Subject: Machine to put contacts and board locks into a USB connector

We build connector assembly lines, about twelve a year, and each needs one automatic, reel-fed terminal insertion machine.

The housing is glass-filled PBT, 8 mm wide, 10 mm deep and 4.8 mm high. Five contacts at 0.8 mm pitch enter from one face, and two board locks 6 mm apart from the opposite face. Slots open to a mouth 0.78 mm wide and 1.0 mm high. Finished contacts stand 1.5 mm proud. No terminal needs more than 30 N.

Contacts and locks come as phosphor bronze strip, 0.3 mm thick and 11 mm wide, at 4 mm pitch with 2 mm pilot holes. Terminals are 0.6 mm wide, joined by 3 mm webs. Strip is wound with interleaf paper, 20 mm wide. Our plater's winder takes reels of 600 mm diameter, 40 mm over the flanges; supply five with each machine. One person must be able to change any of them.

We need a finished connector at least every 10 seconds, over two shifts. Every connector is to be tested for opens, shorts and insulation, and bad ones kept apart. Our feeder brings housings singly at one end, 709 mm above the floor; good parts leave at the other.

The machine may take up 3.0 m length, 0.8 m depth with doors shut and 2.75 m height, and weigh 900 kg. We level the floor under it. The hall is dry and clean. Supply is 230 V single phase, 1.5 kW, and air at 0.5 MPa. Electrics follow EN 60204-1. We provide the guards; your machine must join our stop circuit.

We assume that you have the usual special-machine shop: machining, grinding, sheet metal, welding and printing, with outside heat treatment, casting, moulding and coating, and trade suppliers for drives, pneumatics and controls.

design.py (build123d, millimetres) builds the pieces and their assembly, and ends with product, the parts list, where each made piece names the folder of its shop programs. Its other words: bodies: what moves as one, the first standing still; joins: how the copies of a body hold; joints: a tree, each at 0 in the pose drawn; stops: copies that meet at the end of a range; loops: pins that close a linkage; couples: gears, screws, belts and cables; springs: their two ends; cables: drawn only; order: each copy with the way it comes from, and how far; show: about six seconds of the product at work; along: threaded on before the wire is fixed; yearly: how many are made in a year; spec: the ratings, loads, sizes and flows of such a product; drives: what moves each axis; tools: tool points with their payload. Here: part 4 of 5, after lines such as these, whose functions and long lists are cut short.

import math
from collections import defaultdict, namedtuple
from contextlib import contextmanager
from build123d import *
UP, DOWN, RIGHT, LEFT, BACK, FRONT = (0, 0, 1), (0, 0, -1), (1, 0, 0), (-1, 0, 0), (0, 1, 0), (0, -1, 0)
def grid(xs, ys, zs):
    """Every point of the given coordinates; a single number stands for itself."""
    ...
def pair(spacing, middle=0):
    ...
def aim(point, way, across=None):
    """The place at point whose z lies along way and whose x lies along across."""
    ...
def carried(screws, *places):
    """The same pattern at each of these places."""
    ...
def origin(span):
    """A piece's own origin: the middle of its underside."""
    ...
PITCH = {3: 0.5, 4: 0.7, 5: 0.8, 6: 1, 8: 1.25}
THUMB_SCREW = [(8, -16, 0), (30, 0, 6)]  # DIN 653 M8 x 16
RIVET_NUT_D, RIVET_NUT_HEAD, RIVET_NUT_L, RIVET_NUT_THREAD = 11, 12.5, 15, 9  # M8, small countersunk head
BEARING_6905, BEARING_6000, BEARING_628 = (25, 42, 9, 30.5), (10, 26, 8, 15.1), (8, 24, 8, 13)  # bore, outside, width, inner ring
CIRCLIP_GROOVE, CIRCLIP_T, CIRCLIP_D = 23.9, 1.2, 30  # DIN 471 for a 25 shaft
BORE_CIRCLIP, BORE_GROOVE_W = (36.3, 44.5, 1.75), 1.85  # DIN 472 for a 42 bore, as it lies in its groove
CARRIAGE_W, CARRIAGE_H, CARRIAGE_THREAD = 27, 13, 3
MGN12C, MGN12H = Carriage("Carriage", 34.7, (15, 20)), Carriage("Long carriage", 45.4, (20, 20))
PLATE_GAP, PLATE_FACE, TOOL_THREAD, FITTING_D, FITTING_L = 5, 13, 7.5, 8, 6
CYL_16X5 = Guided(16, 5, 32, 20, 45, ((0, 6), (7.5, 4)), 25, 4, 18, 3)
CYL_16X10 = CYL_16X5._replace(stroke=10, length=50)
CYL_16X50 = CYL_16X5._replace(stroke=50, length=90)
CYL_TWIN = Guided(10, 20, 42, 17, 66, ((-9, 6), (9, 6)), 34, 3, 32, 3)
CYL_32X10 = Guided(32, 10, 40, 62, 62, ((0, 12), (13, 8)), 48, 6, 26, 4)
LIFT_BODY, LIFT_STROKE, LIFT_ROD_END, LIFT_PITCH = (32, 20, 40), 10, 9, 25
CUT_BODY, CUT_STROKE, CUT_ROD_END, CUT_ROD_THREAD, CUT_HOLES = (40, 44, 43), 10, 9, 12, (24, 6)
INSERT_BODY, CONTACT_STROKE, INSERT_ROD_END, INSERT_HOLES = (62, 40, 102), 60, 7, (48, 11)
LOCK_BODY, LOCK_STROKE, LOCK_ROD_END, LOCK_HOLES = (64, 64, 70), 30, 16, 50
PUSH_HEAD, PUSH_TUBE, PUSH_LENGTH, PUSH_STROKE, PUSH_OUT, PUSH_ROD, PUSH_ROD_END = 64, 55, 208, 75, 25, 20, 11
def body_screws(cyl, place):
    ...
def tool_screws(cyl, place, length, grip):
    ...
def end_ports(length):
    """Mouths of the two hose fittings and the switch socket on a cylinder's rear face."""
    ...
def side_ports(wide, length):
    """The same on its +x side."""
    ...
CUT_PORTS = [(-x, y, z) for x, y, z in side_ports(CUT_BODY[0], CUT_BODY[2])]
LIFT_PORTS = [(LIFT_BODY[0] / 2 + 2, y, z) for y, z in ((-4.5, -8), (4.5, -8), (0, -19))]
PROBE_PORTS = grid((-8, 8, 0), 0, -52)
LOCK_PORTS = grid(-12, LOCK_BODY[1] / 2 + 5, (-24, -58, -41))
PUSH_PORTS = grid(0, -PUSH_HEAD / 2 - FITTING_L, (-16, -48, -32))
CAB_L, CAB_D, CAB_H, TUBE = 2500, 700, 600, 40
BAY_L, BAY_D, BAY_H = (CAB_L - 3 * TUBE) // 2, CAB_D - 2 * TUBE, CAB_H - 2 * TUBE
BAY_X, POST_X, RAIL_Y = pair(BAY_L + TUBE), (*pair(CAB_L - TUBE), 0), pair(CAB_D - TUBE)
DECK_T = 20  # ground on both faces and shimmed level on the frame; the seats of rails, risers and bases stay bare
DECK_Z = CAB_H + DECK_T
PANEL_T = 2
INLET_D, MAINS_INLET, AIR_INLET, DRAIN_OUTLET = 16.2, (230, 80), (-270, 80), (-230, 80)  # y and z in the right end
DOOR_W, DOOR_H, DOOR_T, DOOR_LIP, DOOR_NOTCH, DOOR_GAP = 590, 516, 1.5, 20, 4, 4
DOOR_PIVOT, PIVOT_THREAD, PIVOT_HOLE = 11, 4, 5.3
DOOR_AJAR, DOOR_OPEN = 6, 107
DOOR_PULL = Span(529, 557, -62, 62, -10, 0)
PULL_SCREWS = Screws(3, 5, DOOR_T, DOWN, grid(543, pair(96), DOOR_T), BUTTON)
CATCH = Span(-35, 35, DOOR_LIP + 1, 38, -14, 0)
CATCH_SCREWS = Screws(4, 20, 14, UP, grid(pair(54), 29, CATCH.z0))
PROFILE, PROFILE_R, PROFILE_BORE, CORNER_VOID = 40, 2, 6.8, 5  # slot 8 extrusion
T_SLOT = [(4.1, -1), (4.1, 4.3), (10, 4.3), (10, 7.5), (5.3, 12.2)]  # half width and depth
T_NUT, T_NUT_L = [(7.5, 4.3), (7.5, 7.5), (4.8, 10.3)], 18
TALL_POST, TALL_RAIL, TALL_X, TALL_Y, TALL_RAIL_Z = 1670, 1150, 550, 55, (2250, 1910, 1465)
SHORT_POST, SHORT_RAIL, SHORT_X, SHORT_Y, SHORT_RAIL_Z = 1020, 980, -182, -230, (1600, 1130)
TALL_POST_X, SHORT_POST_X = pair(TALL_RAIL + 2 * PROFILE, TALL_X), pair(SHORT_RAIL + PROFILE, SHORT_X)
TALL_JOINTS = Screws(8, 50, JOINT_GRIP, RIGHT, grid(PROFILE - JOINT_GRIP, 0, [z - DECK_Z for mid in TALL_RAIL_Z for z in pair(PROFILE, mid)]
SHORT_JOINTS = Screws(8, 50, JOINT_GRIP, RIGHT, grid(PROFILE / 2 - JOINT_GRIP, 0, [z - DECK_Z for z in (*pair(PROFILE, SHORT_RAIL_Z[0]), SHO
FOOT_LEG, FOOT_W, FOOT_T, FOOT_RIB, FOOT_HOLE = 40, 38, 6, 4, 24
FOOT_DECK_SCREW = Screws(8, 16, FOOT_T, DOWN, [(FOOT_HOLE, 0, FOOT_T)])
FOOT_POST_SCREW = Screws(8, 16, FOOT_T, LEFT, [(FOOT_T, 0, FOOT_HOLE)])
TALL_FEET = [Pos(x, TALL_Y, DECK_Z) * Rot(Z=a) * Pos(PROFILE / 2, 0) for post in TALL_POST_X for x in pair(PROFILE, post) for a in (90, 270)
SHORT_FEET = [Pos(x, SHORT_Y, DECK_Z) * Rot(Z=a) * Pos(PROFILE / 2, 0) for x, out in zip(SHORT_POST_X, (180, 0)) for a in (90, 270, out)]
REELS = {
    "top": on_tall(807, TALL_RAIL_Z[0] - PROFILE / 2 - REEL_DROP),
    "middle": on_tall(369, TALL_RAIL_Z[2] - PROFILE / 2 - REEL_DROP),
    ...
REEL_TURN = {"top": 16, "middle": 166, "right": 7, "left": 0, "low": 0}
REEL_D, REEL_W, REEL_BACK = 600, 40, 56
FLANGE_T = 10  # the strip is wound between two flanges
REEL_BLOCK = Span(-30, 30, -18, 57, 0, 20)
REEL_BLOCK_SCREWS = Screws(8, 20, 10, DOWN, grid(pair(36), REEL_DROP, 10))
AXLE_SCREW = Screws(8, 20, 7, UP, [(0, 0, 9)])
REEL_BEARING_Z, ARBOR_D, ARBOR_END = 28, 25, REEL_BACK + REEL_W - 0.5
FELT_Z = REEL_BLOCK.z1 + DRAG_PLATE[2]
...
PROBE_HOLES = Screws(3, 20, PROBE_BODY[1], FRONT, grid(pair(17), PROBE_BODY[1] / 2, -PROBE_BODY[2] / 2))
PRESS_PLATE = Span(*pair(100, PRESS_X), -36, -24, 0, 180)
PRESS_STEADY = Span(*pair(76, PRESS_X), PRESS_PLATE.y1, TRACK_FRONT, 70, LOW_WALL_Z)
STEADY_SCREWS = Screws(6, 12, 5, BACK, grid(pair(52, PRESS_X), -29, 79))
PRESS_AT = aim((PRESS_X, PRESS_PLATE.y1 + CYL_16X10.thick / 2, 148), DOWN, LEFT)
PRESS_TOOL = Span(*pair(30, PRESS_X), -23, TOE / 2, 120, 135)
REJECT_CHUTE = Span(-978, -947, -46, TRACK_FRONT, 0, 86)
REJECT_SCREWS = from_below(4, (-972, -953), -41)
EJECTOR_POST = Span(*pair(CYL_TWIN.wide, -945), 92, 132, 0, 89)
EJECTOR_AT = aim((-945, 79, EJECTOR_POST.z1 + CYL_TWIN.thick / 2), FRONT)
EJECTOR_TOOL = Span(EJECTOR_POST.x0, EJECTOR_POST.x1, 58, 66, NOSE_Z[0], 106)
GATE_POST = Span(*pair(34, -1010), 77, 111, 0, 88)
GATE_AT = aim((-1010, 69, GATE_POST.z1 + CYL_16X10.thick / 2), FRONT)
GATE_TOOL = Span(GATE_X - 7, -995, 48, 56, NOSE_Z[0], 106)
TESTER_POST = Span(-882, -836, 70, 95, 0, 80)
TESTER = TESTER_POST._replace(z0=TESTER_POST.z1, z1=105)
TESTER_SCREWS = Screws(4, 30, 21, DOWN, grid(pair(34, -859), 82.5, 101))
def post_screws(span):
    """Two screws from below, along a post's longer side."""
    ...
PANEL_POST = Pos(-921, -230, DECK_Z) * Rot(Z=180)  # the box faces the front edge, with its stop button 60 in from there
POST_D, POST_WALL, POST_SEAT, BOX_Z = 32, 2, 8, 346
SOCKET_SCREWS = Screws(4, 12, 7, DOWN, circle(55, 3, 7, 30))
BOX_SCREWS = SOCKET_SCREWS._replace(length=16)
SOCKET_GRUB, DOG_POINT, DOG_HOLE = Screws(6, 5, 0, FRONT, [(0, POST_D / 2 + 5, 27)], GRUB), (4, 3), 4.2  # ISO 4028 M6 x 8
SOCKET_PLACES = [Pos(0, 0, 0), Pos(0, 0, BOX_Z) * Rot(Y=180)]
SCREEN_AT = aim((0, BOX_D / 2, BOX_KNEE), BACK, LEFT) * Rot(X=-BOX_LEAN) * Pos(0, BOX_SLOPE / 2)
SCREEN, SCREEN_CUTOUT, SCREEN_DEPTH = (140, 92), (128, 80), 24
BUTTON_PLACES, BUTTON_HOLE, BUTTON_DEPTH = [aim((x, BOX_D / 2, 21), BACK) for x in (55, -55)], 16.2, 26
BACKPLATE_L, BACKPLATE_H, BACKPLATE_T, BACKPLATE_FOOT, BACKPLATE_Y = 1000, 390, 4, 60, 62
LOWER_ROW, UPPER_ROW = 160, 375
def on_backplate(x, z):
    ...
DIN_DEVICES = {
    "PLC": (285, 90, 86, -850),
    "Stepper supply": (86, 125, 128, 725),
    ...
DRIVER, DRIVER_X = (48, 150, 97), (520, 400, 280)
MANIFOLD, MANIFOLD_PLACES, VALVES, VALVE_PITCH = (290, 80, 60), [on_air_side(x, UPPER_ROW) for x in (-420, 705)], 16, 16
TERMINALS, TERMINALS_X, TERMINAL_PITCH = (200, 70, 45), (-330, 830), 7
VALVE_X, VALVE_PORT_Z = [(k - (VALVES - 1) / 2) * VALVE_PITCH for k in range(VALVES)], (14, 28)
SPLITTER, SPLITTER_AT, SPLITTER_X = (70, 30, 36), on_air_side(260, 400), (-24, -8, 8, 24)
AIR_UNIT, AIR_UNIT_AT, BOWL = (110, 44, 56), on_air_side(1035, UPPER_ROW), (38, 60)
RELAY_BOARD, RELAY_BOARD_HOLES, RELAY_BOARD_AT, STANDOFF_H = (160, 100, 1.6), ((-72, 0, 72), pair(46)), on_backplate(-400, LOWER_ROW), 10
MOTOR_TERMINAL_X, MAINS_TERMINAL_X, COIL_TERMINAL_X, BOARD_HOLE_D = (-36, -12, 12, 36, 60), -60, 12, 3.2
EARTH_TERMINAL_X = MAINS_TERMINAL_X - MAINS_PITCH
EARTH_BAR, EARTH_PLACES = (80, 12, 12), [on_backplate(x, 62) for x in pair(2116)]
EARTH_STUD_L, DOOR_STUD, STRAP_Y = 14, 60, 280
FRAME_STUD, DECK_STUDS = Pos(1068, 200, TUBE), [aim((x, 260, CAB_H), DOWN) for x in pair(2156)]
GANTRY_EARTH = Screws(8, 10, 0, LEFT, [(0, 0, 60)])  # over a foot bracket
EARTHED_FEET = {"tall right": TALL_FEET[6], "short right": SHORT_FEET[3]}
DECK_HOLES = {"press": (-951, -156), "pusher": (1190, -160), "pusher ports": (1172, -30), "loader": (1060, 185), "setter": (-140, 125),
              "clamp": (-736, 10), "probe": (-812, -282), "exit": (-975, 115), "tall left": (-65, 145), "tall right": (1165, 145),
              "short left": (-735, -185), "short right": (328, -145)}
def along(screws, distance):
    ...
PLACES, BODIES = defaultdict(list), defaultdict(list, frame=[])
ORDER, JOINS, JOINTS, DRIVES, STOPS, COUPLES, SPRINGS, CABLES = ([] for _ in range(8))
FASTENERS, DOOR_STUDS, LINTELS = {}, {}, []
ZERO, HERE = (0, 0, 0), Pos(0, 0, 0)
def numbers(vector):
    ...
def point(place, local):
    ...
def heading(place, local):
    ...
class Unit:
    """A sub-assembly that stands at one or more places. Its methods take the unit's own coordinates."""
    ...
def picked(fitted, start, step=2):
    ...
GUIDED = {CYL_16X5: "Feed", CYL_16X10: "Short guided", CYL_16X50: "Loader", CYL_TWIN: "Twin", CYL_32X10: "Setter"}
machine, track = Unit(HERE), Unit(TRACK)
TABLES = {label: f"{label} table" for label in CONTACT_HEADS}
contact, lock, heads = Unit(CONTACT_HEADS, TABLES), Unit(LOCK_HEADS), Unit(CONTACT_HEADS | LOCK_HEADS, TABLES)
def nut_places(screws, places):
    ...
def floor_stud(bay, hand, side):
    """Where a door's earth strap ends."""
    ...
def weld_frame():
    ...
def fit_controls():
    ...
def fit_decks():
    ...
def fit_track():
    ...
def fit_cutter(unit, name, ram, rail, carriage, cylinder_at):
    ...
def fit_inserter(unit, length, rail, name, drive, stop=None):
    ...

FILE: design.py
def fit_contact_stations():
    contact.guide(TRAVERSE_RAIL, TRAVERSE_RAILS, TRAVERSE_CARRIAGES, None, rail_on="frame")
    with contact.bench("screw drive", way=DOWN, travel=140, then=[(270, 400, 0)]):
        screw = contact.fit("Ball screw", SCREW_AXIS, on="screw", mate=("Ball nut", None, HERE))
        contact.fit("Nut bracket", NUT_BRACKET, way=RIGHT, travel=110)
        contact.screw(carried(BALL_NUT_SCREWS, SCREW_AXIS))
        for size, x, name, span, way in (("6000", NEAR_BEARING_X, "Near", NEAR_BLOCK, LEFT), ("628", FAR_BEARING_X, "Far", FAR_BLOCK, RIGHT)):
            rings = contact.fit(f"Inner ring {size}", SCREW_AXIS * Pos(0, 0, x), on="screw", way=way, mate=(f"Outer ring {size}", "frame", HERE))
            contact.join(picked(rings, 0), screw, "press")
            contact.join(picked(rings, 1), contact.fit(f"{name} bearing block", span, on="frame", way=way), "press")
        contact.fit("Home switch", HOME_AT, on="frame", way=LEFT)
        contact.fit("Switch nut", HOME_AT * Pos(0, 0, HOME_AT.position.X - NEAR_BLOCK.x0), on="frame", way=LEFT)
        contact.fit("Shaft coupling", SCREW_AXIS, on="screw", way=LEFT)
        contact.fit("Stepper bracket", MOTOR_BRACKET, on="frame", way=LEFT)
        stepper = contact.fit("Stepper motor", SCREW_AXIS * Pos(0, 0, MOTOR_BRACKET.x0), on="frame", way=LEFT, mate=("Stepper rotor", "screw", HERE))
        contact.screw(STEPPER_SCREWS, on="frame")
        contact.screw(carried(COUPLING_GRUBS, SCREW_AXIS), on="screw")
    contact.screw(*HANGER_SCREWS.values(), on="frame")
    contact.joint("traverse", "slide", aim(TRAVERSE_CARRIAGES[0].position, RIGHT), TRAVERSE, on="frame", moves="table")
    contact.joint("screw", "hinge", SCREW_AXIS, on="frame")
    # The drivers are set to 1 A, so that a stall spares the bearings: 0.6 N m at 600 rpm and 1 N m holding, on a 5 lead at 90%.
    contact.drive("traverse", stepper, 680, 1130, 50)
    COUPLES.extend({"follows": f"{label} screw", "drive": f"{label} traverse", "ratio": -360 / SCREW_LEAD, "between": between, "unit": True} for label, between in screw.items())

    with contact.bench("column"):
        contact.fit("Station base", BASE)
        contact.fit("Upright", UPRIGHT)
        contact.screw(UPRIGHT_SCREWS)
        contact.fit("Gusset", *[place * origin(GUSSET) for place in GUSSET_PLACES], way=RIGHT)
        contact.screw(carried(GUSSET_FOOT_SCREW, *GUSSET_PLACES), carried(GUSSET_SIDE_SCREW, *GUSSET_PLACES))
        contact.fit("Seater post", SEATER_POST)
        contact.screw(SEATER_POST_SCREWS)
        fit_cutter(contact, "Contact ram", CONTACT_RAM, CONTACT_CUT_RAIL, CONTACT_CUT_CARRIAGE, CONTACT_CUT_AT)
        contact.fit("Cutter cheek", CHEEK, way=LEFT)
        contact.screw(CHEEK_SCREWS)
        bed = contact.fit("Tool bed", BED, way=FRONT, travel=150)
        contact.screw(BED_SCREWS)
        fit_inserter(contact, CONTACT_RAIL, CONTACT_RAIL_AT, "Drive arm", DRIVE_ARM)
    contact.screw(BASE_SCREWS, NUT_BRACKET_SCREWS)
    contact.join(contact.screw(STAND_DOWELS), bed, "press")


def fit_lock_stations():
    lock.fit("Lock base", LOCK_BASE)
    lock.screw(LOCK_BASE_SCREWS)
    lock.fit("Lock spacer", *[place * origin(SPACER) for place in SPACER_PLACES])
    with lock.bench("head", travel=150):
        plate = lock.fit("Lock plate", LOCK_PLATE)
        lock.join(lock.fit("Deck grommet", aim((*LOCK_HOSE_HOLE, -DECK_T), DOWN)), plate, "press")
        fit_inserter(lock, LOCK_RAIL, LOCK_RAIL_AT, "Drive plate", DRIVE_PLATE, LOCK_STOP)
        lock.fit("Floating joint", LOCK_AT, on="inserter", way=BACK)
        lock.fit("Cylinder bracket", BRACKET)
        lock.screw(BRACKET_SCREWS)
        lock.fit("Bracket rib", *[place * origin(RIB) for place in RIB_PLACES], travel=90)
        lock.screw(carried(RIB_FOOT_SCREW, *RIB_PLACES), carried(RIB_SIDE_SCREW, *RIB_PLACES))
        cylinder = lock.fit("Lock cylinder", LOCK_AT, way=BACK, travel=100, mate=("Lock rod", "inserter", HERE))
        lock.screw(LOCK_SCREWS)
        lock.fit("Cutter portal", PORTAL)
        lock.screw(PORTAL_SCREWS)
        fit_cutter(lock, "Lock ram", LOCK_RAM, LOCK_CUT_RAIL, LOCK_CUT_CARRIAGE, LOCK_CUT_AT)
    lock.screw(carried(SPACER_SCREWS, *SPACER_PLACES))
    lock.fit("Side strip", SIDE_STRIP)
    lock.screw(SIDE_STRIP_SCREWS)
    lock.join(lock.screw(STAND_DOWELS), plate, "press")
    lock.air_axis("inserter", cylinder, LOCK_AT, 50, (0, LOCK_STROKE), 300)


def fit_strip_feeders():
    with heads.bench("stand", travel=10, then=[(-12, 0, 0), (0, 0, 260)]):
        heads.fit("Guide stand", STAND)
        heads.fit("Nut M4", aim((STOP_LUG.x1, *FEED_STOP.seats[0][1:]), RIGHT), way=RIGHT)
        stops = heads.screw(FEED_STOP)
        heads.fit("Loop bracket", way=LEFT)
        heads.screw(LOOP_SCREWS)
        heads.fit("Photo sensor", LOOP_SENSOR_AT, way=DOWN)
        heads.fit("Nut M4", Pos(LOOP_SENSOR_AT.position.X, PILOT_Y, LOOP_SIDE[-1][1]))
    heads.screw(STAND_SCREWS, clear=20)
    heads.fit("Die insert", DIE, way=LEFT, travel=30)
    heads.screw(DIE_SCREWS, then=[(-40, 0, 0), (0, 0, 200)])
    guides = heads.fit("Strip guide", GUIDE)
    heads.fit("Strip cover", STRIP_COVER, way=LEFT, travel=30)
    heads.fit("Drag pad", Pos(PAD_AT))
    heads.fit("Check leaf", Pos(0, 0, STRIP_COVER.z1))
    heads.screw(GUIDE_SCREWS, LEAF_SCREWS)
    with heads.bench("feeder"):
        cylinder = heads.fit("Feed cylinder", FEED_AT, mate=("Feed rod", "feed", HERE))
        carriers = heads.fit("Pawl carrier", CARRIER, on="feed", way=RIGHT)
        heads.screw(CARRIER_SCREWS, on="feed")
        pawls = heads.fit("Feed pawl", PAWL, on="pawl", way=FRONT)
        heads.fit("Pawl pivot", aim(PAWL_PIVOT, FRONT), on="feed", way=FRONT)
        springs = heads.fit("Pawl spring", Pos(PAWL_SPRING_AT), on="feed")
        heads.screw(SPRING_GRUB, on="feed")
    heads.screw(body_screws(CYL_16X5, FEED_AT))
    heads.air_axis("feed", cylinder, FEED_AT, CYL_16X5.bore, (0, FEED_STROKE))
    heads.stop("feed", FEED_STROKE, carriers, stops)
    heads.joint("pawl", "hinge", aim(PAWL_PIVOT, FRONT), (0, PAWL_LIFT), on="feed")
    for label, place in heads.places.items():
        foot = point(place, PAWL_SPRING_AT)
        SPRINGS.append({"copy": springs[label][0], "from": [f"{label} feed", numbers(foot + (0, 0, PAWL_SPRING_L))], "to": [f"{label} pawl", numbers(foot)]})
    heads.stop("pawl", 0, pawls, guides)
    heads.stop("pawl", PAWL_LIFT, pawls, carriers)
    lock.fit("Photo sensor", LOCK_SENSOR_AT, travel=20)
    lock.fit("Nut M4", Pos(*SENSOR_XY, STRIP_COVER.z1), travel=SENSOR_L, then=[(-40, 0, 0), (0, 0, 150)])


def finish_contact_stations():
    with contact.bench("insert drive"):
        cylinder = contact.fit("Contact cylinder", INSERT_AT, mate=("Contact rod", "inserter", HERE))
        contact.fit("Contact coupling", INSERT_AT * Pos(0, 0, INSERT_ROD_END), on="inserter", way=FRONT)
    contact.air_axis("inserter", cylinder, INSERT_AT, 32, (0, CONTACT_STROKE), 300)
    with contact.bench("strip sensor", way=LEFT, travel=40):
        contact.fit("Sensor arm", SENSOR_ARM)
        contact.fit("Photo sensor", CONTACT_SENSOR_AT)
        contact.fit("Nut M4", aim((*SENSOR_XY, SENSOR_ARM.z0), DOWN), way=DOWN)
    contact.screw(INSERT_SCREWS)
    contact.guided("seater", CYL_TWIN, SEATER_AT, speed=200)
    contact.fit("Seater arm", SEATER_ARM, on="seater")
    contact.screw(SEATER_ARM_SCREWS, on="seater")
    contact.fit("Seater punch", SEATER_PUNCH, on="seater")
    contact.screw(SEATER_PUNCH_SCREWS, on="seater")


def fit_small_units():
    for name, stand, span, cyl, at, way, tool, root, length in (
        ("loader", "Cylinder post", LOADER_POST, CYL_16X50, LOADER_AT, UP, "Loader pusher", LOADER_TOOL, 12),
        ("setter", "Setter post", SETTER_POST, CYL_32X10, SETTER_AT, FRONT, "Setter punch", SETTER_TOOL, 12),
        ("test clamp", "Test column", TEST_COLUMN, CYL_16X10, CLAMP_AT, FRONT, "Test clamp", CLAMP, 20),
        ("press", "Press plate", PRESS_PLATE, CYL_16X10, PRESS_AT, BACK, "Press punch", PRESS_TOOL, 20),
        ("ejector", "Ejector post", EJECTOR_POST, CYL_TWIN, EJECTOR_AT, UP, "Ejector pusher", EJECTOR_TOOL, 12),
        ("gate", "Cylinder post", GATE_POST, CYL_16X10, GATE_AT, UP, "Gate finger", GATE_TOOL, 12),
    ):
        if name == "loader":
            track.fit("Inlet post", INLET_POST)
            track.fit("Inlet guide", INLET)
            track.screw(post_screws(INLET_POST), INLET_SCREWS)
        with track.bench(f"{name} unit", way=BACK if name in ("ejector", "gate") else UP):
            track.fit(stand, span)
            track.guided(name, cyl, at, way, SETTER_SCREWS if cyl is CYL_32X10 else None)
            track.fit(tool, root, on=name, way=heading(at, UP))
            track.screw(tool_screws(cyl, at, length, TOOL_T if length == 12 else 15), on=name)
            if name == "press":
                track.fit("Press steady", PRESS_STEADY, way=BACK)
                track.screw(STEADY_SCREWS)
        track.screw(post_screws(span))
    track.fit("Photo sensor", LOAD_SENSOR_AT)
    track.fit("Nut M4", Pos(LOAD_NEST, 0, ENTRY_COVER.z1))
    track.fit("Reject chute", REJECT_CHUTE, travel=200)
    track.screw(REJECT_SCREWS)
    with track.bench("probe unit"):
        track.fit("Probe stand", PROBE_STAND)
        track.guide(PROBE_RAIL, [PROBE_RAIL_AT], [PROBE_CARRIAGE], "probe")
        track.fit("Probe holder", PROBE_HOLDER, on="probe")
        track.screw(PROBE_HOLDER_SCREWS, on="probe")
        track.fit("Test probe", *[place * origin(PROBE) for place in PROBE_PLACES], on="probe")
        track.screw(carried(PROBE_SCREWS, *PROBE_PLACES), on="probe")
    track.fit("Probe post", PROBE_POST)
    track.fit("Tester post", TESTER_POST)
    track.screw(*map(post_screws, (PROBE_STAND, PROBE_POST, TESTER_POST)))
    cylinder = track.fit("Probe cylinder", PROBE_AT, way=FRONT, travel=110, mate=("Probe rod", "probe", HERE))
    track.air_axis("probe", cylinder, PROBE_AT, 10, (0, PROBE_STROKE))
    track.fit("Continuity tester", TESTER)
    track.screw(carried(PROBE_HOLES, PROBE_AT), TESTER_SCREWS)


def fit_operator_box():
    stand, top = Unit(PANEL_POST), Pos(0, 0, BOX_Z)
    stand.fit("Post socket", SOCKET_PLACES[0])
    stand.screw(SOCKET_SCREWS)
    stand.fit("Panel post", Pos(0, 0, POST_SEAT))
    with stand.bench("operator box"):
        console = stand.fit("Box console", top)
        stand.join(stand.fit("Box shell", top, way=FRONT, travel=100), console, "weld")  # TIG
        stand.fit("Post socket", SOCKET_PLACES[1], way=DOWN)
        stand.screw(carried(BOX_SCREWS, SOCKET_PLACES[1]))
        stand.fit("Nut M4", *nut_places(BOX_SCREWS, [top * Pos(0, 0, PANEL_T)]), travel=90, then=[(0, 100, 0)])
        for name, place in zip(("Stop button", "Start button"), BUTTON_PLACES):
            stand.fit(name, top * place, way=BACK)
            stand.fit("Button nut", top * place * aim((0, 0, -PANEL_T), DOWN), way=FRONT, travel=30, then=[(-place.position.X, 0, 70), (0, 100, 0)])
        stand.join(stand.fit("Touch panel", top * SCREEN_AT, way=heading(SCREEN_AT, UP)), console, "snap")
    stand.fit("Dog screw", *[aim(seat, BACK) for seat in carried(SOCKET_GRUB, *SOCKET_PLACES).seats], way=BACK)


def erect_gantry(name, rails, post_xs, y, joints, feet, earthed, spools, motor):
    posts = [Pos(x, y, DECK_Z) * Rot(Z=a) for x, a in zip(post_xs, (0, 180))]
    nuts = nut_places(REEL_BLOCK_SCREWS, [REELS[label] for label in spools]) + nut_places(spool_plate_screws(motor), spools.values())
    with machine.bench(f"{name.lower()} gantry", travel=320):
        machine.fit(f"{name} post", posts[0])
        for rail, z in rails:
            machine.fit(rail, aim((sum(post_xs) / 2, y, z), RIGHT, UP), way=RIGHT)
        machine.screw(carried(joints, posts[0]))
        for nut in sorted(nuts, key=lambda place: place.position.X):
            machine.fit("Slot nut", nut, way=RIGHT, travel=round(post_xs[1] - nut.position.X))
        machine.fit(f"{name} post", posts[1], way=RIGHT)
        machine.screw(carried(joints, posts[1]))
        machine.fit("Slot nut", earthed * aim(GANTRY_EARTH.seats[0], RIGHT, UP), way=DOWN, travel=90)
        machine.screw(carried(GANTRY_EARTH, earthed))
        machine.fit("Slot nut", *[foot * aim((0, 0, FOOT_HOLE), RIGHT, UP) for foot in feet], way=DOWN)
        for foot in feet:
            machine.fit("Foot bracket", foot, way=heading(foot, RIGHT))
            machine.screw(carried(FOOT_POST_SCREW, foot))
    machine.screw(carried(FOOT_DECK_SCREW, *feet))


def fit_bearings_6905(unit, shaft_on, housing_on, *spots):
    """Gives the inner and the outer rings."""
    rings = {label: [] for label in unit.places}
    for z, way in spots:
        for label, both in unit.fit("Inner ring 6905", Pos(0, 0, z), on=shaft_on, way=way, mate=("Outer ring 6905", housing_on, HERE)).items():
            rings[label] += both
    return picked(rings, 0), picked(rings, 1)


def fit_keeper(unit, on, face, collar):
    """What holds a spool or a reel on its arbor."""
    unit.fit("Clamp collar" if collar else "Thumb screw", face, on=on, travel=60 if collar else 20)
    if collar:
        unit.screw(carried(COLLAR_GRUB, face), on=on)

def hang_spools():
    for size, watts, places, motor, torque, rpm in (("Large", 25, TALL_SPOOLS, MOTOR_25W, 8, 13), ("Small", 6, SHORT_SPOOLS, MOTOR_6W, 1, 40)):
        unit = Unit(places)
        unit.fit(f"{size} motor plate", spool_plate(motor))
        unit.screw(spool_plate_screws(motor))
        gearmotor = unit.fit(f"Gearmotor {watts} W", way=DOWN, mate=(f"Gearmotor shaft {watts} W", "spool", HERE))
        unit.screw(gearmotor_screws(motor))
        unit.drive("spool", gearmotor, torque, torque, 6 * rpm)
    for label, place in (TALL_SPOOLS | SHORT_SPOOLS).items():
        unit, short = Unit({label: place}), label == "low"
        with unit.bench("spindle", travel=60):
            housing = unit.fit("Spindle housing")
            front = fit_bearings_6905(unit, "spool", None, (HOUSING_BORE[2][1], UP))
            # A tube through the housing's open back bears the front inner ring while the spindle is pressed in
            shaft = unit.fit("Short spindle" if short else "Spool spindle", on="spool")
            # The rear bearing is pressed by both rings at once, while spindle and housing each stand on their flange
            rear = fit_bearings_6905(unit, "spool", None, (HOUSING_BORE[0][2] - BEARING_6905[2], DOWN))
            for inner, outer in (front, rear):
                unit.join(inner, shaft, "press")
                unit.join(outer, housing, "press")
            unit.fit("Circlip", Pos(0, 0, SPINDLE[1][2] - CIRCLIP_T), on="spool", way=DOWN)
        unit.screw(HOUSING_SCREWS, clear=130)
        unit.screw(SPINDLE_GRUB, on="spool", clear=40)
        if not short:
            unit.fit("Clutch spring", Pos(0, 0, SPOOL_Z[0] - CLUTCH_GAP), on="spool", travel=110)
        unit.fit("Spool flange", Pos(0, 0, SPOOL_Z[0]), on="spool", travel=110)
        unit.fit("Spool core", on="spool", travel=110)
        unit.fit("Spool flange", Pos(0, 0, SPOOL_Z[1]), on="spool", travel=110)
        fit_keeper(unit, "spool", Pos(0, 0, SPOOL_FACE), collar=not short)
        unit.joint("spool", "hinge", Pos(0, 0, HOUSING_BORE[2][1]))


def hang_reels():
    """Each reel turns as its spool draws the paper off the coil; the felt keeps it from running on. A wound reel is changed as one."""
    for label, place in REELS.items():
        unit, turn = Unit({label: place}), Rot(Z=REEL_TURN[label])
        with unit.bench("reel hub", travel=40):
            axle = unit.fit("Reel axle")
            inner, outer = fit_bearings_6905(unit, None, "reel", (REEL_BEARING_Z, UP), (REEL_BEARING_Z + BEARING_6905[2], UP))
            unit.fit("Circlip", Pos(0, 0, AXLE[3][1]))
            hub = unit.fit("Reel hub", turn, on="reel")
            unit.join(unit.screw(carried(DRIVE_PIN, turn), on="reel", clear=40), hub, "press")
            unit.fit("Bore circlip", Pos(0, 0, REEL_BEARING_Z - BORE_CIRCLIP[2]), on="reel", way=DOWN)
            with unit.bench("drag", way=DOWN, travel=20):
                plate = unit.fit("Drag plate", Pos(0, 0, REEL_BLOCK.z1))
                felt = unit.fit("Drag felt", Pos(0, 0, FELT_Z))
            unit.fit("Reel block", REEL_BLOCK, way=DOWN)
            unit.screw(AXLE_SCREW)
        unit.screw(REEL_BLOCK_SCREWS)
        unit.join(felt, plate, "glue")
        unit.join(inner, axle, "press")
        unit.join(outer, hub, "press")
        unit.joint("reel", "hinge", Pos(0, 0, REEL_BEARING_Z + BEARING_6905[2]), holds_by={label: felt[label] + hub[label]})
        inner_side, outer_side = turn * Pos(0, 0, REEL_BACK + FLANGE_T) * Rot(Y=180), turn * Pos(0, 0, REEL_BACK + REEL_W - FLANGE_T)
        between_gantries = {"middle": [(350, 0, 0), (0, 0, 300)], "low": [(200, 80, 0), (1100, 0, 0)]}.get(label)
        with unit.bench("wound reel", travel=REEL_W + 1, then=between_gantries):
            core = unit.fit("Reel core", turn, on="reel")
            unit.fit("Inner reel flange", inner_side, on="reel", way=DOWN)
            unit.screw(carried(FLANGE_SCREWS, inner_side), on="reel")
            unit.join(unit.fit("Strip coil", turn * Pos(0, 0, COIL_Z), on="reel"), core, "linked")
            unit.fit("Outer reel flange", outer_side, on="reel")
            unit.screw(carried(FLANGE_SCREWS, outer_side), on="reel")
        if label == "middle":
            unit.fit("Collar boss", on="reel")
            unit.screw(BOSS_SCREW, on="reel")
        fit_keeper(unit, "reel", Pos(0, 0, REEL_BACK + REEL_W), collar=label == "middle")


def hang_doors():
    for side, face in ((-1, "front"), (1, "rear")):
        for bay, where in zip(BAY_X, ("left", "right")):
            lintel = Pos(bay, side * CAB_D / 2, CAB_H - TUBE) * Rot(Z=90 + 90 * side)
            LINTELS.append(lintel)
            catch = machine.fit("Door catch", lintel * origin(CATCH), way=DOWN)[""]
            machine.screw(carried(CATCH_SCREWS, lintel))
            for leaf, hand, ajar in ((1, 1, DOOR_AJAR), (2, -1, 0)):
                name, opens = f"{face} {where} door {leaf}", hand * side
                pivot = Pos(bay - hand * (BAY_L / 2 - DOOR_GAP - DOOR_PIVOT), side * (CAB_D / 2 - DOOR_PIVOT), TUBE)
                machine.fit("Door washer", pivot)
                shut = aim((0, 0, BAY_H / 2), (0, -side, 0), (hand, 0, 0)) * Pos(-DOOR_PIVOT, 0, -DOOR_PIVOT)
                unit = Unit(pivot * Rot(Z=opens * ajar) * shut)
                with unit.bench(name, way=DOWN):
                    door = unit.fit("Door", on=name)[""]
                    JOINS.append([*unit.fit("Earth stud", Pos(DOOR_STUD, 0, DOOR_T), on=name)[""], *door, "weld"])
                    unit.fit("Door pull", DOOR_PULL, on=name, way=DOWN)
                    unit.screw(PULL_SCREWS, on=name)
                between_leaves = [(0, -side * 40, 0), (bay - 40 - pivot.position.X, 0, 0), (0, side * 70, 0), (70, 0, 0), (0, side * 100, 0)]
                machine.fit("Door pivot", pivot, travel=40, then=between_leaves)
                machine.fit("Door pivot", pivot * Pos(0, 0, BAY_H) * Rot(X=180), way=DOWN, travel=40, then=between_leaves)
                DOOR_STUDS[name] = PLACES["Earth stud"][-1], floor_stud(bay, hand, side)
                # A magnet holds a door shut; anywhere else it swings by hand
                machine.joint(name, "hinge", aim(pivot.position, (0, 0, opens)), (-ajar, DOOR_OPEN - ajar), holds_by={"": "hand"})
                STOPS.append({"joint": name, "at": -ajar, "between": door + catch})


weld_frame()
fit_decks()
fit_track()
fit_contact_stations()
fit_lock_stations()
fit_strip_feeders()
finish_contact_stations()
fit_small_units()
fit_operator_box()
erect_gantry("Tall", [("Tall gantry rail", z) for z in TALL_RAIL_Z], TALL_POST_X, TALL_Y, TALL_JOINTS, TALL_FEET, EARTHED_FEET["tall right"], TALL_SPOOLS, MOTOR_25W)
erect_gantry("Short", zip(("Upper front rail", "Lower front rail"), SHORT_RAIL_Z), SHORT_POST_X, SHORT_Y, SHORT_JOINTS, SHORT_FEET,
             EARTHED_FEET["short right"], SHORT_SPOOLS, MOTOR_6W)
hang_spools()
hang_reels()
fit_controls()
hang_doors()


# ================================================================ Hoses and leads
HOSE, SENSOR_LEAD, MOTOR_LEAD = (4, "grey plastic"), (2.5, "grey rubber"), (6, "black rubber")
CONTROL_LEAD, POWER_LEAD, EARTH_LEAD = (4, "grey rubber"), (5, "black rubber"), (3, "green rubber")
MAINS_CORD, AIR_MAIN, WIDE_HOSE = (8, "black rubber"), (8, "blue plastic"), (6, "grey plastic")
BEND, SIDE_BY_SIDE = 3.3, 3.2  # bend radius in diameters; stagger of the lines in a loom
LOWEST_LANE, LEAD_LANE, LEAD_Y, TERMINAL_Y, OVER_SLOT = 436, 445, 172, 100, 5
LOOMS = defaultdict(list)


def bent(kind, body, corners):
    """Points and directions of a line that runs straight between its corners and is bent round each."""
    corners = [Vector(c) for c in corners]
    ways = [(b - a).normalized() for a, b in zip(corners, corners[1:])]
    marks = [(corners[0], ways[0])]
    for corner, before, after in zip(corners[1:], ways, ways[1:]):
        if before.dot(after) < 0.9999:
            reach = max(BEND * kind[0] * math.tan(math.acos(before.dot(after)) / 2), 2)
            marks += [(corner - before * reach, before), (corner + after * reach, after)]
    return [[body, numbers(at), numbers(way)] for at, way in (*marks, (corners[-1], ways[-1]))]


def lay(kind, corners, moving=()):
    CABLES.append({"d": kind[0], "finish": kind[1], "through": [*moving, *bent(kind, "frame", corners)]})


def level(at, z):
    return Vector(at.X, at.Y, z)


def deck_hole(name, height, shift=0):
    return Vector(*DECK_HOLES[name], DECK_Z + height) + Vector(1, -1) * (shift * SIDE_BY_SIDE)


def loom(place, ports, out, lead, way, table=None, hose=HOSE):
    """The lines of a cylinder or a sensor, down to the deck. From a table they hang in a free bight to its slot."""
    kinds = (hose, hose, SENSOR_LEAD)[-len(ports):]
    for k, (kind, port) in enumerate(zip(kinds, ports)):
        stagger, mouth = Vector(1, 1, 1) * SIDE_BY_SIDE * (k - len(ports) // 2), point(place, port)
        corners = [mouth, mouth + heading(place, out) * lead, *[at + stagger for at in way]]
        moving, fixed = (bent(kind, table, corners[:-1]), corners[-1:]) if table else ([], corners)
        LOOMS[fixed[-1].X > -100, 2 if kind is SENSOR_LEAD else k].append((kind, fixed, moving))


def sensor_lead(place, way, table=None, length=SENSOR_L):
    loom(place, [(0, 0, length)], UP, 13, way, table)


def pipe_stations():
    feed_ports = side_ports(CYL_16X5.wide, CYL_16X5.length)
    for label, head in CONTACT_HEADS.items():
        def way(x, *corners):
            tie = x - sum(TRAVERSE) / 2
            return [point(head, c) for c in (*corners, (tie, 178, -8), (tie, 198, 2), (x, 246, -TOOL_Z))]

        table = TABLES[label]
        loom(head * SEATER_AT, end_ports(CYL_TWIN.length), DOWN, 18, way(-205), table)
        loom(head * FEED_AT, feed_ports, RIGHT, 18, way(-193, (-100, 110, 20), (-100, 170, -8)), table)
        sensor_lead(head * LOOP_SENSOR_AT, way(-184, (-190, 26, 1), (-164, 42, 6), (-164, 66, 6), (-112, 96, 6), (-112, 164, -8)), table)
        sensor_lead(head * CONTACT_SENSOR_AT, way(-178, (-28, 45, 88), (-28, 172, -8)), table)
        loom(head * INSERT_AT, end_ports(INSERT_BODY[2]), DOWN, 18, way(-169, (-20, 230, -8), (-110, 178, -8)), table)
        loom(head * CONTACT_CUT_AT, CUT_PORTS, LEFT, 18, way(-157, (20, 49, 134), (20, 240, 134), (20, 240, -8), (-100, 188, -8)), table)
        sensor_lead(head * HOME_AT, [point(head, (-125, 140, HOME_AT.position.Z))], length=HOME_L)
    for head in LOCK_HEADS.values():
        def way(shift, z):
            return [point(head, Vector(*LOCK_HOSE_HOLE, z) + Vector(1, -1) * (shift * SIDE_BY_SIDE))]

        loom(head * FEED_AT, feed_ports, RIGHT, 26, way(-1, 47))
        loom(head * LOCK_AT, LOCK_PORTS, LEFT, 45, way(0, 30), hose=WIDE_HOSE)
        loom(head * LOCK_CUT_AT, CUT_PORTS, LEFT, 18, way(1, 60))
        sensor_lead(head * LOCK_SENSOR_AT, way(2, 60))
        sensor_lead(head * LOOP_SENSOR_AT, [point(head, (-190, 75, 8)), *way(-2, 30)])


def pipe_small_units():
    short = side_ports(CYL_16X10.wide, CYL_16X10.length)
    loom(TRACK * PUSH_AT, PUSH_PORTS, FRONT, 30, [deck_hole("pusher ports", 25)], hose=WIDE_HOSE)
    for at, ports, out, lead, hole in (
        (LOADER_AT, end_ports(CYL_16X50.length), DOWN, 30, deck_hole("loader", 40)),
        (SETTER_AT, end_ports(CYL_32X10.length), DOWN, 40, deck_hole("setter", 40)),
        (CLAMP_AT, short, RIGHT, 18, deck_hole("clamp", 70)),
        (PRESS_AT, short, RIGHT, 42, deck_hole("press", 110)),
        (EJECTOR_AT, end_ports(CYL_TWIN.length), DOWN, 25, deck_hole("exit", 40)),
        (GATE_AT, short, RIGHT, 16, deck_hole("exit", 40, -1)),
        (PROBE_AT, PROBE_PORTS, DOWN, 20, deck_hole("probe", 25)),
    ):
        loom(TRACK * at, ports, out, lead, [hole])
    sensor_lead(TRACK * LOAD_SENSOR_AT, [point(TRACK, (1105, 50, 118)), deck_hole("pusher ports", 25, -1)])
    sockets = [aim((x, TESTER.y1, 92), BACK) for x in (-871, -859, -847)]
    sensor_lead(TRACK * sockets[0], [deck_hole("exit", 30, 1)], length=0)
    # Ten cores from each probe: two to each contact.
    for probe, hole, socket, shift in zip(PROBE_PLACES, ("short left", "probe"), sockets[1:], pair(3)):
        down, up = deck_hole(hole, 0, -2), deck_hole("exit", 30, 2) + (shift, shift, 0)
        bight = [["probe", numbers(point(TRACK * probe, (0, PROBE.y0, SLOT_Z))), numbers(FRONT)]]
        lay(CONTROL_LEAD, [down, level(down, 570), level(up, 570), up, point(TRACK * socket, (0, 0, 20)), point(TRACK * socket, ZERO)], bight)


def pipe_lift():
    """One valve works all three cylinders through the splitter."""
    def outlet(k, row):
        return point(SPLITTER_AT, (SPLITTER_X[k], SPLITTER[1] / 2 + FITTING_L, VALVE_PORT_Z[row]))

    for k, place in enumerate(TRACK * at for at in LIFT_PLACES[::-1]):
        for row, port in enumerate(LIFT_PORTS):
            corners = [point(place, port), point(place, (LIFT_HOLE, port[1], port[2])), point(place, (LIFT_HOLE, port[1], -LIFT_BODY[2] - DECK_T))]
            if row < len(VALVE_PORT_Z):
                z, end = LOWEST_LANE + (2 * k + row) * HOSE[0], outlet(k, row)
                lay(HOSE, [*corners, level(corners[-1], z), (corners[-1].X, end.Y, z), level(end, z), end])
            else:
                LOOMS[corners[-1].X > 0, row].append((SENSOR_LEAD, corners, []))
    for row in range(len(VALVE_PORT_Z)):
        LOOMS[True, row].append((HOSE, [outlet(-1, row)], []))


def connect_looms():
    """Under the deck each line runs in a lane of its own to its valve or terminal."""
    for (bay, row), lines in LOOMS.items():
        for k, (kind, corners, moving) in enumerate(lines):
            if kind is not SENSOR_LEAD:
                port = point(MANIFOLD_PLACES[bay], (-VALVE_X[k], MANIFOLD[1] / 2 + FITTING_L, VALVE_PORT_Z[row]))
            else:
                port = point(on_backplate(TERMINALS_X[bay], UPPER_ROW), (k * TERMINAL_PITCH - 94, TERMINALS[1] / 2, 36))
            z = LOWEST_LANE + sum(below[0] for below, *_ in lines[:k]) + BEND * max(kind[0] - HOSE[0], 0)
            drop, over = level(corners[-1], z), level(port, z)
            room = 2 * BEND * kind[0] + 1
            elbow = [Vector(drop.X, over.Y, z)] if min(abs(drop.X - over.X), abs(drop.Y - over.Y)) > room else []
            lay(kind, [*corners, drop if (drop - over).length > room else level(drop, z + room), *elbow, over, port], moving)


def terminal(name, side=1, shift=0, y=TERMINAL_Y):
    """On the top (1) or the underside (-1) of a device on the rails."""
    _, height, _, x = DIN_DEVICES[name]
    return Vector(x + shift, y, LOWER_ROW + side * height / 2)


def board_terminal(x, side=1):
    return point(RELAY_BOARD_AT, (x, side * (RELAY_BOARD[1] / 2 - 3), STANDOFF_H + RELAY_BOARD[2] + 3.1))


def run_to_panel(kind, corners, lane, end, y=LEAD_Y):
    z, behind = LEAD_LANE + 7 * lane, Vector(end.X, y)
    lay(kind, [*corners, level(corners[-1], z), level(behind, z), level(behind, 250), level(end, 250), end])


def in_slot(start, end, inward):
    """The corners of a lead that lies in an extrusion's slot between two points over it."""
    start, end = Vector(start), Vector(end)
    way, dip = (end - start).normalized(), Vector(inward) * (OVER_SLOT + T_SLOT[3][1])
    return [start, start + way * 28, start + way * 58 + dip, end - way * 58 + dip, end - way * 28, end]


def wire_gearmotors():
    tall, short = (y + PROFILE / 2 + OVER_SLOT for y in (TALL_Y, SHORT_Y))
    (outer, inner), (right, _) = (pair(PROFILE, x) for x in TALL_POST_X)
    upper, middle, _ = (z - PROFILE / 2 for z in TALL_RAIL_Z)
    under = SHORT_RAIL_Z[0] - PROFILE - OVER_SLOT
    glands = {label: [point(place, (motor.frame / 2 + out, 0, -motor.head - 10)) for out in (3, 28)]
              for spools, motor in ((TALL_SPOOLS, MOTOR_25W), (SHORT_SPOOLS, MOTOR_6W)) for label, place in spools.items()}
    x = {label: clear.X for label, (_, clear) in glands.items()}
    # The way along the rail, the head of the way down the post, and the hole in the deck.
    runs = {
        "low": ([(x["low"], -194, 1524), (x["low"], -194, 1568), (SHORT_POST_X[1], -194, 1568)], (SHORT_POST_X[1], short, 1520), deck_hole("short right", 70)),
        "right": ([(x["right"], tall, middle)], (right, tall, middle), deck_hole("tall right", 70)),
        "middle": (in_slot((x["middle"], tall, middle), (inner, tall, middle), FRONT)[:-1], (inner, tall, middle), deck_hole("tall left", 70, 1)),
        "top": (in_slot((x["top"], tall, upper), (inner, tall, upper), FRONT)[:-1], (outer, tall, upper), deck_hole("tall left", 70, -1)),
        "left": ([*in_slot((x["left"], SHORT_Y, under), (-610, SHORT_Y, under), UP), (-650, short, under)], (SHORT_POST_X[0], short, under), deck_hole("short left", 70, 1)),
    }
    for k, (label, (across, head, hole)) in enumerate(runs.items()):
        down = in_slot(head, level(Vector(head), DECK_Z + 130), FRONT)
        run_to_panel(MOTOR_LEAD, [*glands[label], *across, *down, hole], k, board_terminal(MOTOR_TERMINAL_X[k]))


def wire_earth():
    def to_bar(corners, x):
        end = Vector(x, BACKPLATE_Y + EARTH_BAR[2], EARTH_PLACES[0].position.Z)
        lay(EARTH_LEAD, [*corners, (x, Vector(corners[-1]).Y, end.Z), end])

    def tip(stud):
        return point(stud, (0, 0, EARTH_STUD_L))

    for stud in DECK_STUDS:
        to_bar([tip(stud)], stud.position.X)
    over = tip(FRAME_STUD) + (0, 0, 40)
    to_bar([tip(FRAME_STUD), over, over + (0, -40, 0)], over.X)
    to_bar([point(EARTH_PLACES[0], (0, 0, z)) for z in (EARTH_BAR[2], 80)], 1028)
    bar, board = point(EARTH_PLACES[0], (-20, EARTH_BAR[1] / 2, EARTH_BAR[2] - 2)), board_terminal(EARTH_TERMINAL_X)
    lay(EARTH_LEAD, [bar, level(bar, 244), level(board, 244), board])
    for (name, foot), x in zip(EARTHED_FEET.items(), (1088, 1052)):
        head = point(foot, along(GANTRY_EARTH, -GANTRY_EARTH.d)[0])
        hole = level(deck_hole(name, 0, 2), head.Z)
        to_bar([head, (head.X, head.Y + 15, head.Z), hole, level(hole, LOWEST_LANE), (x, LEAD_Y, LOWEST_LANE)], x)
    for door, (stud, floor) in DOOR_STUDS.items():
        bight = Vector(floor.position.X, math.copysign(STRAP_Y - 70, floor.position.Y), 200)
        ends = [(door, tip(stud), heading(stud, UP)), ("frame", bight, DOWN), ("frame", tip(floor), DOWN)]
        CABLES.append({"d": EARTH_LEAD[0], "finish": EARTH_LEAD[1], "through": [[body, numbers(at), numbers(way)] for body, at, way in ends]})


def wire_steppers():
    for head, x in zip(CONTACT_HEADS.values(), DRIVER_X):
        gland, clear = (point(head * SCREW_AXIS, (STEPPER / 2 + out, 0, MOTOR_BRACKET.x0 + 15 - STEPPER_L)) for out in (5, 40))
        end = Vector(x, clear.Y, LOWER_ROW + DRIVER[1] / 2)
        lay(MOTOR_LEAD, [gland, clear, level(clear, 320), level(end, 265), end])


def wire_operator_box():
    box, (stop, start) = PANEL_POST * Pos(0, 0, BOX_Z), BUTTON_PLACES
    for k, (place, depth, eye, end) in enumerate((
        (stop, BUTTON_DEPTH, (5, 0, 21), terminal("Safety relay", shift=-6, y=140)),
        (start * Pos(0, -2.5), BUTTON_DEPTH, (0, 5, 23.5), terminal("Safety relay", shift=6, y=140)),
        (start * Pos(0, 2.5), BUTTON_DEPTH, (-5, 0, 18.5), terminal("PLC", shift=-60)),
        (SCREEN_AT, SCREEN_DEPTH, (0, -6, 30), terminal("PLC", shift=-80)),
    )):
        corners = [point(box * place, (0, 0, -depth)), point(box * place, (0, 0, -depth - 18)), point(box, eye)]
        run_to_panel(CONTROL_LEAD, corners, 4 + k, end)


def wire_door_switches():
    for k, lintel in enumerate(LINTELS):
        corners = [point(lintel, (0, CATCH.y1 + out, CATCH.z0 / 2)) for out in (0, 20)]
        run_to_panel(CONTROL_LEAD, corners, k, terminal("Safety relay", shift=5 * k - 7.5, y=130), LEAD_Y + 10)


def wire_panel():
    def upper(x, size):
        return Vector(x, BACKPLATE_Y + 16, UPPER_ROW - size[1] / 2)

    def to_air_side(start, z, past, place, size, shift=0):
        """Round the end of a backplate."""
        end = point(place, (shift, -size[1] / 2, 16))
        lay(CONTROL_LEAD, [start, level(start, z), (past, start.Y, z), (past, end.Y, z), level(end, z), end])

    def earth(shift):
        return point(EARTH_PLACES[1], (shift, EARTH_BAR[1] / 2, EARTH_BAR[2] / 2))

    links = [
        (POWER_LEAD, terminal("Isolator"), terminal("Breaker"), 228),
        (POWER_LEAD, terminal("Breaker", -1, -8), terminal("Contactor", -1), 92),
        (POWER_LEAD, terminal("Breaker", -1, 8), terminal("Control supply", -1), 72),
        (POWER_LEAD, terminal("Contactor", 1, -8), terminal("Stepper supply"), 262),
        (POWER_LEAD, terminal("Contactor", 1, 8), board_terminal(MAINS_TERMINAL_X), 268),
        (CONTROL_LEAD, terminal("Control supply", 1, 8), terminal("Safety relay"), 244),
        (CONTROL_LEAD, terminal("Control supply", 1, -8), terminal("PLC", 1, 130), 274),
        (CONTROL_LEAD, terminal("Safety relay", -1, y=115), terminal("Contactor", -1, y=115), 90),
        (CONTROL_LEAD, terminal("Safety relay", -1, y=85), terminal("Contactor", -1, -10, 85), 90),
        (CONTROL_LEAD, terminal("Safety relay", y=110), terminal("PLC", 1, 120, 110), 280),
        (CONTROL_LEAD, terminal("PLC", -1, 120), board_terminal(COIL_TERMINAL_X, -1), 78),
        (EARTH_LEAD, earth(-20), terminal("Isolator", -1, 15, 70), 100),
        (EARTH_LEAD, earth(10), terminal("Control supply", -1, 0, 80), 0),
        (EARTH_LEAD, earth(20), terminal("Stepper supply", -1, 20, 80), 0),
    ]
    outputs = [Vector(x, TERMINAL_Y, LOWER_ROW + DRIVER[1] / 2) for x in DRIVER_X] + [upper(x, TERMINALS) for x in TERMINALS_X]
    links += [(CONTROL_LEAD, terminal("PLC", 1, 110 - 20 * k), end, 286 + 5 * k) for k, end in enumerate(outputs)]
    links += [(POWER_LEAD, terminal("Stepper supply", -1, 10 * k - 30), Vector(x, TERMINAL_Y, LOWER_ROW - DRIVER[1] / 2), 64 - 6 * k) for k, x in enumerate(DRIVER_X)]
    for kind, start, end, z in links:
        z = z or (start.Z + end.Z) / 2
        lay(kind, [start, level(start, z), level(end, z), end])
    inlet, isolator = Vector(CAB_L / 2 - 10, *MAINS_INLET), terminal("Isolator", -1)
    lay(MAINS_CORD, [inlet, (isolator.X, *MAINS_INLET), level(isolator, inlet.Z), isolator])
    for place, past, shift in zip(MANIFOLD_PLACES, pair(120), (10, -10)):
        to_air_side(terminal("PLC", 1, shift, 110), 300 + shift, past, place, MANIFOLD)
    to_air_side(terminal("PLC", 1, -30, 110), 316, 0, AIR_UNIT_AT, AIR_UNIT, -40)  # pressure switch
    to_air_side(terminal("Safety relay", y=120), 280, 1135, AIR_UNIT_AT, AIR_UNIT, 40)  # dump valve


def pipe_air_main():
    def ends(place, size):
        return [point(place, (x, 0, 48)) for x in pair(size[0])]

    unit, left, right = ends(AIR_UNIT_AT, AIR_UNIT), *(ends(place, MANIFOLD) for place in MANIFOLD_PLACES)
    lay(AIR_MAIN, [(CAB_L / 2, *AIR_INLET), (1160, *AIR_INLET), (1160, unit[1].Y, UPPER_ROW), unit[1]])
    lay(AIR_MAIN, [unit[0], right[1]])
    lay(AIR_MAIN, [right[0], left[1]])
    bowl = point(AIR_UNIT_AT, (0, -AIR_UNIT[1] / 2 - BOWL[1], AIR_UNIT[2] / 2))
    lay(AIR_MAIN, [bowl, level(bowl, 220), (1160, *DRAIN_OUTLET), (CAB_L / 2, *DRAIN_OUTLET)])  # condensate


pipe_stations()
pipe_small_units()
pipe_lift()
connect_looms()
pipe_air_main()
wire_gearmotors()
wire_steppers()
wire_operator_box()
wire_door_switches()
wire_panel()
wire_earth()


# ================================================================ Pieces
STEEL, SHEET, C45, TOOL, SPRING = "mild steel S235", "steel DC01", "steel C45", "tool steel O1", "spring steel"
ALU, EXTRUDED, GALVANISED, BRASS = "aluminium 6061-T6", "aluminium 6063-T6", "galvanised steel DX51D", "brass C360"
WEAR, PHENOLIC, PVC, WOOL = "wear steel 450 HB", "phenolic laminate", "PVC", "felt"
GREY, OLIVE, SLATE, DARK = "#7c7c7c paint", "#77775a paint", "#74768a paint", "#3a3b46 paint"
PALE_GREEN, GREEN, ROSE, RED = "#5aa05a paint", "#0c7c0c paint", "#aa5656 paint", "#a81414 paint"
BLUE, TEAL, PLUM, MAUVE = "#48488a paint", "#4f9494 paint", "#94468a paint", "#8c6a86 paint"
TAN, YELLOW, ORANGE, BROWN = "#b08a62 paint", "#8c8a4c paint", "#a8601c paint", "#7c5450 paint"
BLACK, NICKEL = "blackened steel", "nickel"

# Paint is for the outside only: seats, fits, threads and all that a housing slides on are masked.
# Both chutes are hard-anodised before they are painted.
MADE = {
    (STEEL, GREY): ["Top beam", "Bottom beam", "Frame post", "Top crossbar", "Bottom crossbar", "Beam cap"],
    (SHEET, OLIVE): ["Floor panel", "Left end panel", "Right end panel", "Door", "Box shell", "Box console"],
    (GALVANISED, "zinc steel"): ["Control backplate", "Power backplate"],
    (STEEL, PALE_GREEN): ["Left deck", "Lock spacer"],
    (STEEL, ROSE): ["Right deck"],
    (STEEL, SLATE): ["Tie plate", "Panel post", "Pusher mount"],
    (STEEL, GREEN): ["Riser", "Lift riser", "Cylinder bracket", "Bracket rib"],
    (STEEL, BLUE): ["Gusset", "Cutter portal", "Drive arm"],
    (STEEL, TEAL): ["Upright", "Test column"],
    (STEEL, PLUM): ["Station base"],
    (STEEL, TAN): ["Lock plate"],
    (STEEL, YELLOW): ["Lock base", "Press plate"],
    (STEEL, ORANGE): ["Drive block"],
    (STEEL, "steel"): ["Lift bar"],
    (WEAR, "steel"): ["Transfer rake"],
    (STEEL, BLACK): ["Press steady", "Drive plate", "Contact ram", "Lock ram", "Inserter slide", "Loop bracket"],
    (EXTRUDED, DARK): ["Tall post", "Short post", "Tall gantry rail", "Upper front rail", "Lower front rail"],
    (ALU, MAUVE): ["Door pull", "Post socket"],
    (ALU, PLUM): ["Reel block", "Tool bed", "Test clamp"],
    (ALU, BROWN): ["Large motor plate", "Small motor plate", "Cutter cheek"],
    (ALU, PALE_GREEN): ["Spindle housing", "Sensor arm", "Seater post", "Stepper bracket", "Probe stand", "Tester post", "Side strip"],
    (ALU, YELLOW): ["Clamp collar", "Cylinder post"],
    (ALU, ORANGE): ["Pawl carrier", "Near bearing block", "Far bearing block"],
    (ALU, RED): ["Nut bracket"],
    (ALU, TAN): ["Seater arm", "Inlet post", "Setter post"],
    (ALU, BLUE): ["Probe post", "Ejector post", "Reject chute"],
    (ALU, SLATE): ["Chute"],
    (ALU, DARK): ["Guide stand"],
    (ALU, "aluminium"): ["Reel core", "Spool core"],
    (C45, BLACK): ["Reel axle", "Reel hub", "Collar boss", "Spool spindle", "Short spindle", "Strip cover", "Stop block"],
    (WEAR, PLUM): ["Contact cover"],
    (WEAR, YELLOW): ["Entry cover"],
    (WEAR, ORANGE): ["Setter cover", "Lock cover"],
    (TOOL, PLUM): ["Exit block"],
    (TOOL, YELLOW): ["Inlet guide"],
    (TOOL, BLUE): ["Entry block", "High front wall", "Low front wall", "Reject front wall"],
    (TOOL, TEAL): ["High rear wall", "Low rear wall", "Reject rear wall"],
    (TOOL, BLACK): ["Strip guide", "Die insert", "Feed pawl", "Inserter jaw", "Shear punch", "Seater punch", "Loader pusher", "Setter punch",
                    "Press punch", "Ejector pusher", "Gate finger"],
    (SPRING, "steel"): ["Check leaf", "Jaw clamp", "Pawl spring"],
    ("stainless steel 304", "stainless steel"): ["Scrap tube"],
    (BRASS, "brass"): ["Drag pad"],
    (PVC, "#626476 plastic"): ["Outer reel flange", "Inner reel flange"],
    (PHENOLIC, "#7e6852 plastic"): ["Spool flange"],
    (PHENOLIC, "#6a2c20 plastic"): ["Probe holder"],
    ("PETG", "light grey plastic"): ["Relay cover"],
    (WOOL, "felt"): ["Drag felt"],
    ("FR4", "green plastic"): ["Relay board"],
    (SHEET, BLACK): ["Drag plate"],
}


def threads(d, male, way, length, *starts, pitch=None):
    return [{"male": male, "d": d, "pitch": pitch or PITCH[d], "from": numbers(p), "to": numbers(Vector(p) + Vector(way) * length)} for p in starts]


def bought(name, grams, finish="steel", material="steel", threaded=None, **more):
    return {"bought": name, "grams": grams, "finish": finish, "material": material, **({"threads": threaded} if threaded else {}), **more}


def air_cylinder(piece, name, grams, body_threads=None, rod_threads=None, share=0.22):
    name += ", double acting, with reed switches and throttles"
    return {f"{piece} cylinder": bought(name, round((1 - share) * grams), "#8a8a8a paint", "aluminium", body_threads), f"{piece} rod": bought(name, round(share * grams), threaded=rod_threads)}

def guided_cylinder(cyl, name, grams):
    rear = cyl.wide < cyl.thick and threads(cyl.screw, False, UP, 14, *grid(0, pair(cyl.pitch), -cyl.length))
    return air_cylinder(GUIDED[cyl], f"{name} air cylinder, bore {cyl.bore} stroke {cyl.stroke}", grams, rear,
                        threads(cyl.tool_screw, False, DOWN, TOOL_THREAD, *grid(pair(cyl.tool_pitch), 0, PLATE_FACE)))


def device(name, grams, finish="light grey plastic", threaded=None):
    return bought(name, grams, finish, "PC", threaded)


BUTTON_THREAD = threads(16, True, DOWN, BUTTON_DEPTH, ZERO, pitch=1)
BALL_GUIDE = "MGN12 miniature linear ball guide"
STEPPER_NAME, SCREW_NAME = "NEMA 34 stepper motor 48 V 4 A, 4 N m", "ball screw, diameter 14 lead 5, with flanged nut and machined ends"
MOTOR_NAMES = {25: "in-line geared induction motor 230 V 25 W, 100:1, with run capacitor and thermal cut-out",
               6: "in-line geared torque motor 230 V 6 W, 30:1, with run capacitor and thermal cut-out"}
BOUGHT = {
    **guided_cylinder(CYL_16X5, "non-rotating multi-mount", 105),
    **guided_cylinder(CYL_16X10, "non-rotating multi-mount", 115),
    **guided_cylinder(CYL_16X50, "non-rotating multi-mount", 175),
    **guided_cylinder(CYL_32X10, "non-rotating multi-mount", 490),
    **guided_cylinder(CYL_TWIN, "twin-rod", 160),
    **air_cylinder("Lift", "multi-mount air cylinder, bore 16 stroke 10", 70, None, threads(3, False, DOWN, 7, (0, 0, LIFT_ROD_END)), 0.12),
    **air_cylinder("Cutter", "compact air cylinder, bore 32 stroke 10", 230, threads(4, False, BACK, 7, *grid(pair(CUT_HOLES[0]), -CUT_BODY[1] / 2, -CUT_HOLES[1])),
                   threads(8, True, UP, CUT_ROD_THREAD, (0, 0, CUT_ROD_END))),
    **air_cylinder("Contact", "multi-mount air cylinder, bore 32 stroke 60", 600, None, threads(10, True, UP, 14, (0, 0, INSERT_ROD_END), pitch=1.25), 0.16),
    **air_cylinder("Lock", "compact air cylinder, bore 50 stroke 30", 680, None, threads(14, True, UP, 13, (0, 0, LOCK_ROD_END), pitch=1.5)),
    **air_cylinder("Probe", "multi-mount air cylinder, bore 10 stroke 10", 50, None, threads(4, True, UP, 8, (0, 0, PROBE_ROD_END))),
    **air_cylinder("Pusher", "cushioned round air cylinder, bore 50 stroke 75", 1500,
                   threads(8, False, LEFT, 15, *along(carried(PUSH_HEAD_SCREWS, PUSH_AT.inverse()), PUSH_HEAD_SCREWS.grip)),
                   threads(18, True, UP, 14, (0, 0, PUSH_ROD_END), pitch=1.5)),
    "Contact coupling": bought("floating rod coupling M10 x 1.25", 25, threaded=threads(10, False, UP, 16, ZERO, pitch=1.25)),
    "Pusher coupling": bought("floating rod coupling M18 x 1.5", 80, threaded=threads(18, False, UP, 17, ZERO, pitch=1.5)),
    "Floating joint": bought("floating joint M14 x 1.5", 200, threaded=threads(14, False, UP, 16, (0, 0, LOCK_ROD_END), pitch=1.5)
                             + threads(14, True, UP, 12, (0, 0, FLOATING_JOINT[-1][1]), pitch=1.5)),
    **{f"Guide rail {length}": bought(BALL_GUIDE, round(0.65 * length)) for length in (PROBE_RAIL, CUT_RAIL, LOCK_RAIL, CONTACT_RAIL, TRAVERSE_RAIL)},
    **{size.name: bought(BALL_GUIDE, grams, threaded=threads(3, False, DOWN, 4, *grid(*map(pair, size.holes), CARRIAGE_H))) for size, grams in ((MGN12C, 34), (MGN12H, 54))},
    "Ball bushing": bought("linear ball bushing LM10UU", 30),
    "Lift pillar": bought("hardened and ground linear shaft 10 x 45, one end tapped M4", 26, threaded=threads(PILLAR_SCREWS.d, False, DOWN, 12, ZERO)),
    "Lift screw": bought("shoulder screw M3, shoulder 4 x 20", 3, BLACK, threaded=threads(3, True, DOWN, 5, ZERO)),
    "Stroke collar": bought("set collar DIN 705 A 20", 52, BLACK, threaded=threads(STROKE_GRUB.d, False, LEFT, 6, (-PUSH_ROD / 2, 0, STROKE_COLLAR[2] / 2))),
    "Pilot pin": bought("hardened pilot punch, shank 3 m5, for a 2 mm hole", 1.4),
    "Thumb screw": bought("flat knurled thumb screw DIN 653 M8 x 16", 38, BLACK, threaded=threads(8, True, DOWN, -THUMB_SCREW[0][1], ZERO)),
    "Clutch spring": bought("disc spring 41.5 x 25.5 x 0.5, 1.4 high when free, 110 N as fitted", 3, BLACK, SPRING, flexible=True),
    "Stepper motor": bought(STEPPER_NAME, 2100, "#6a6a6a paint"),
    "Stepper rotor": bought(STEPPER_NAME, 900),
    "Ball screw": bought(SCREW_NAME, 200),
    "Ball nut": bought(SCREW_NAME, 220),
    "Shaft coupling": bought("flexible shaft coupling, bores 14 and 10", 55, "aluminium", "aluminium",
                             threads(COUPLING_GRUBS.d, False, LEFT, 10, *[(COUPLING[0][0] / 2, 0, z) for *_, z in COUPLING_GRUBS.seats])),
    **{f"Gearmotor {watts} W": bought(MOTOR_NAMES[watts], grams, SLATE, "aluminium") for watts, grams in ((25, 2200), (6, 1500))},
    **{f"Gearmotor shaft {watts} W": bought(name, 40) for watts, name in MOTOR_NAMES.items()},
    **{f"{part} ring 6000": {"bought": "BEARING 6000"} for part in ("Inner", "Outer")},
    **{f"{part} ring 628": bought("shielded ball bearing 628ZZ", grams) for part, grams in (("Inner", 5), ("Outer", 12))},
    **{f"{part} ring 6905": bought("shielded ball bearing 6905ZZ", grams) for part, grams in (("Inner", 15), ("Outer", 27))},
    "Circlip": bought("retaining circlip DIN 471 for a 25 shaft", 2, BLACK, SPRING, flexible=True),
    "Bore circlip": bought("retaining circlip DIN 472 for a 42 bore", 5, BLACK, SPRING, flexible=True),
    "Nut M4": {"bought": "ISO4032 M4"},
    "Switch nut": {"bought": "ISO4035 M8x1"},
    "Rivet nut": bought("blind rivet nut M8, small countersunk head", 5, "zinc steel", threaded=threads(8, False, UP, RIVET_NUT_THREAD, (0, 0, -RIVET_NUT_L))),
    "Dog screw": bought("dog point set screw M6 x 8", 1, BLACK, threaded=threads(6, True, DOWN, SOCKET_GRUB.length, ZERO)),
    "Earth stud": bought("large-flange earthing weld stud M6 with ring lug, toothed washer and nut", 10),
    "Slot nut": bought("T-slot nut M8, slot 8", 9, "zinc steel", threaded=threads(8, False, DOWN, T_NUT[-1][1] - T_NUT[0][1], (0, 0, -T_NUT[0][1]))),
    "Foot bracket": bought("die-cast corner bracket for 40 extrusion", 55, SLATE, "aluminium"),
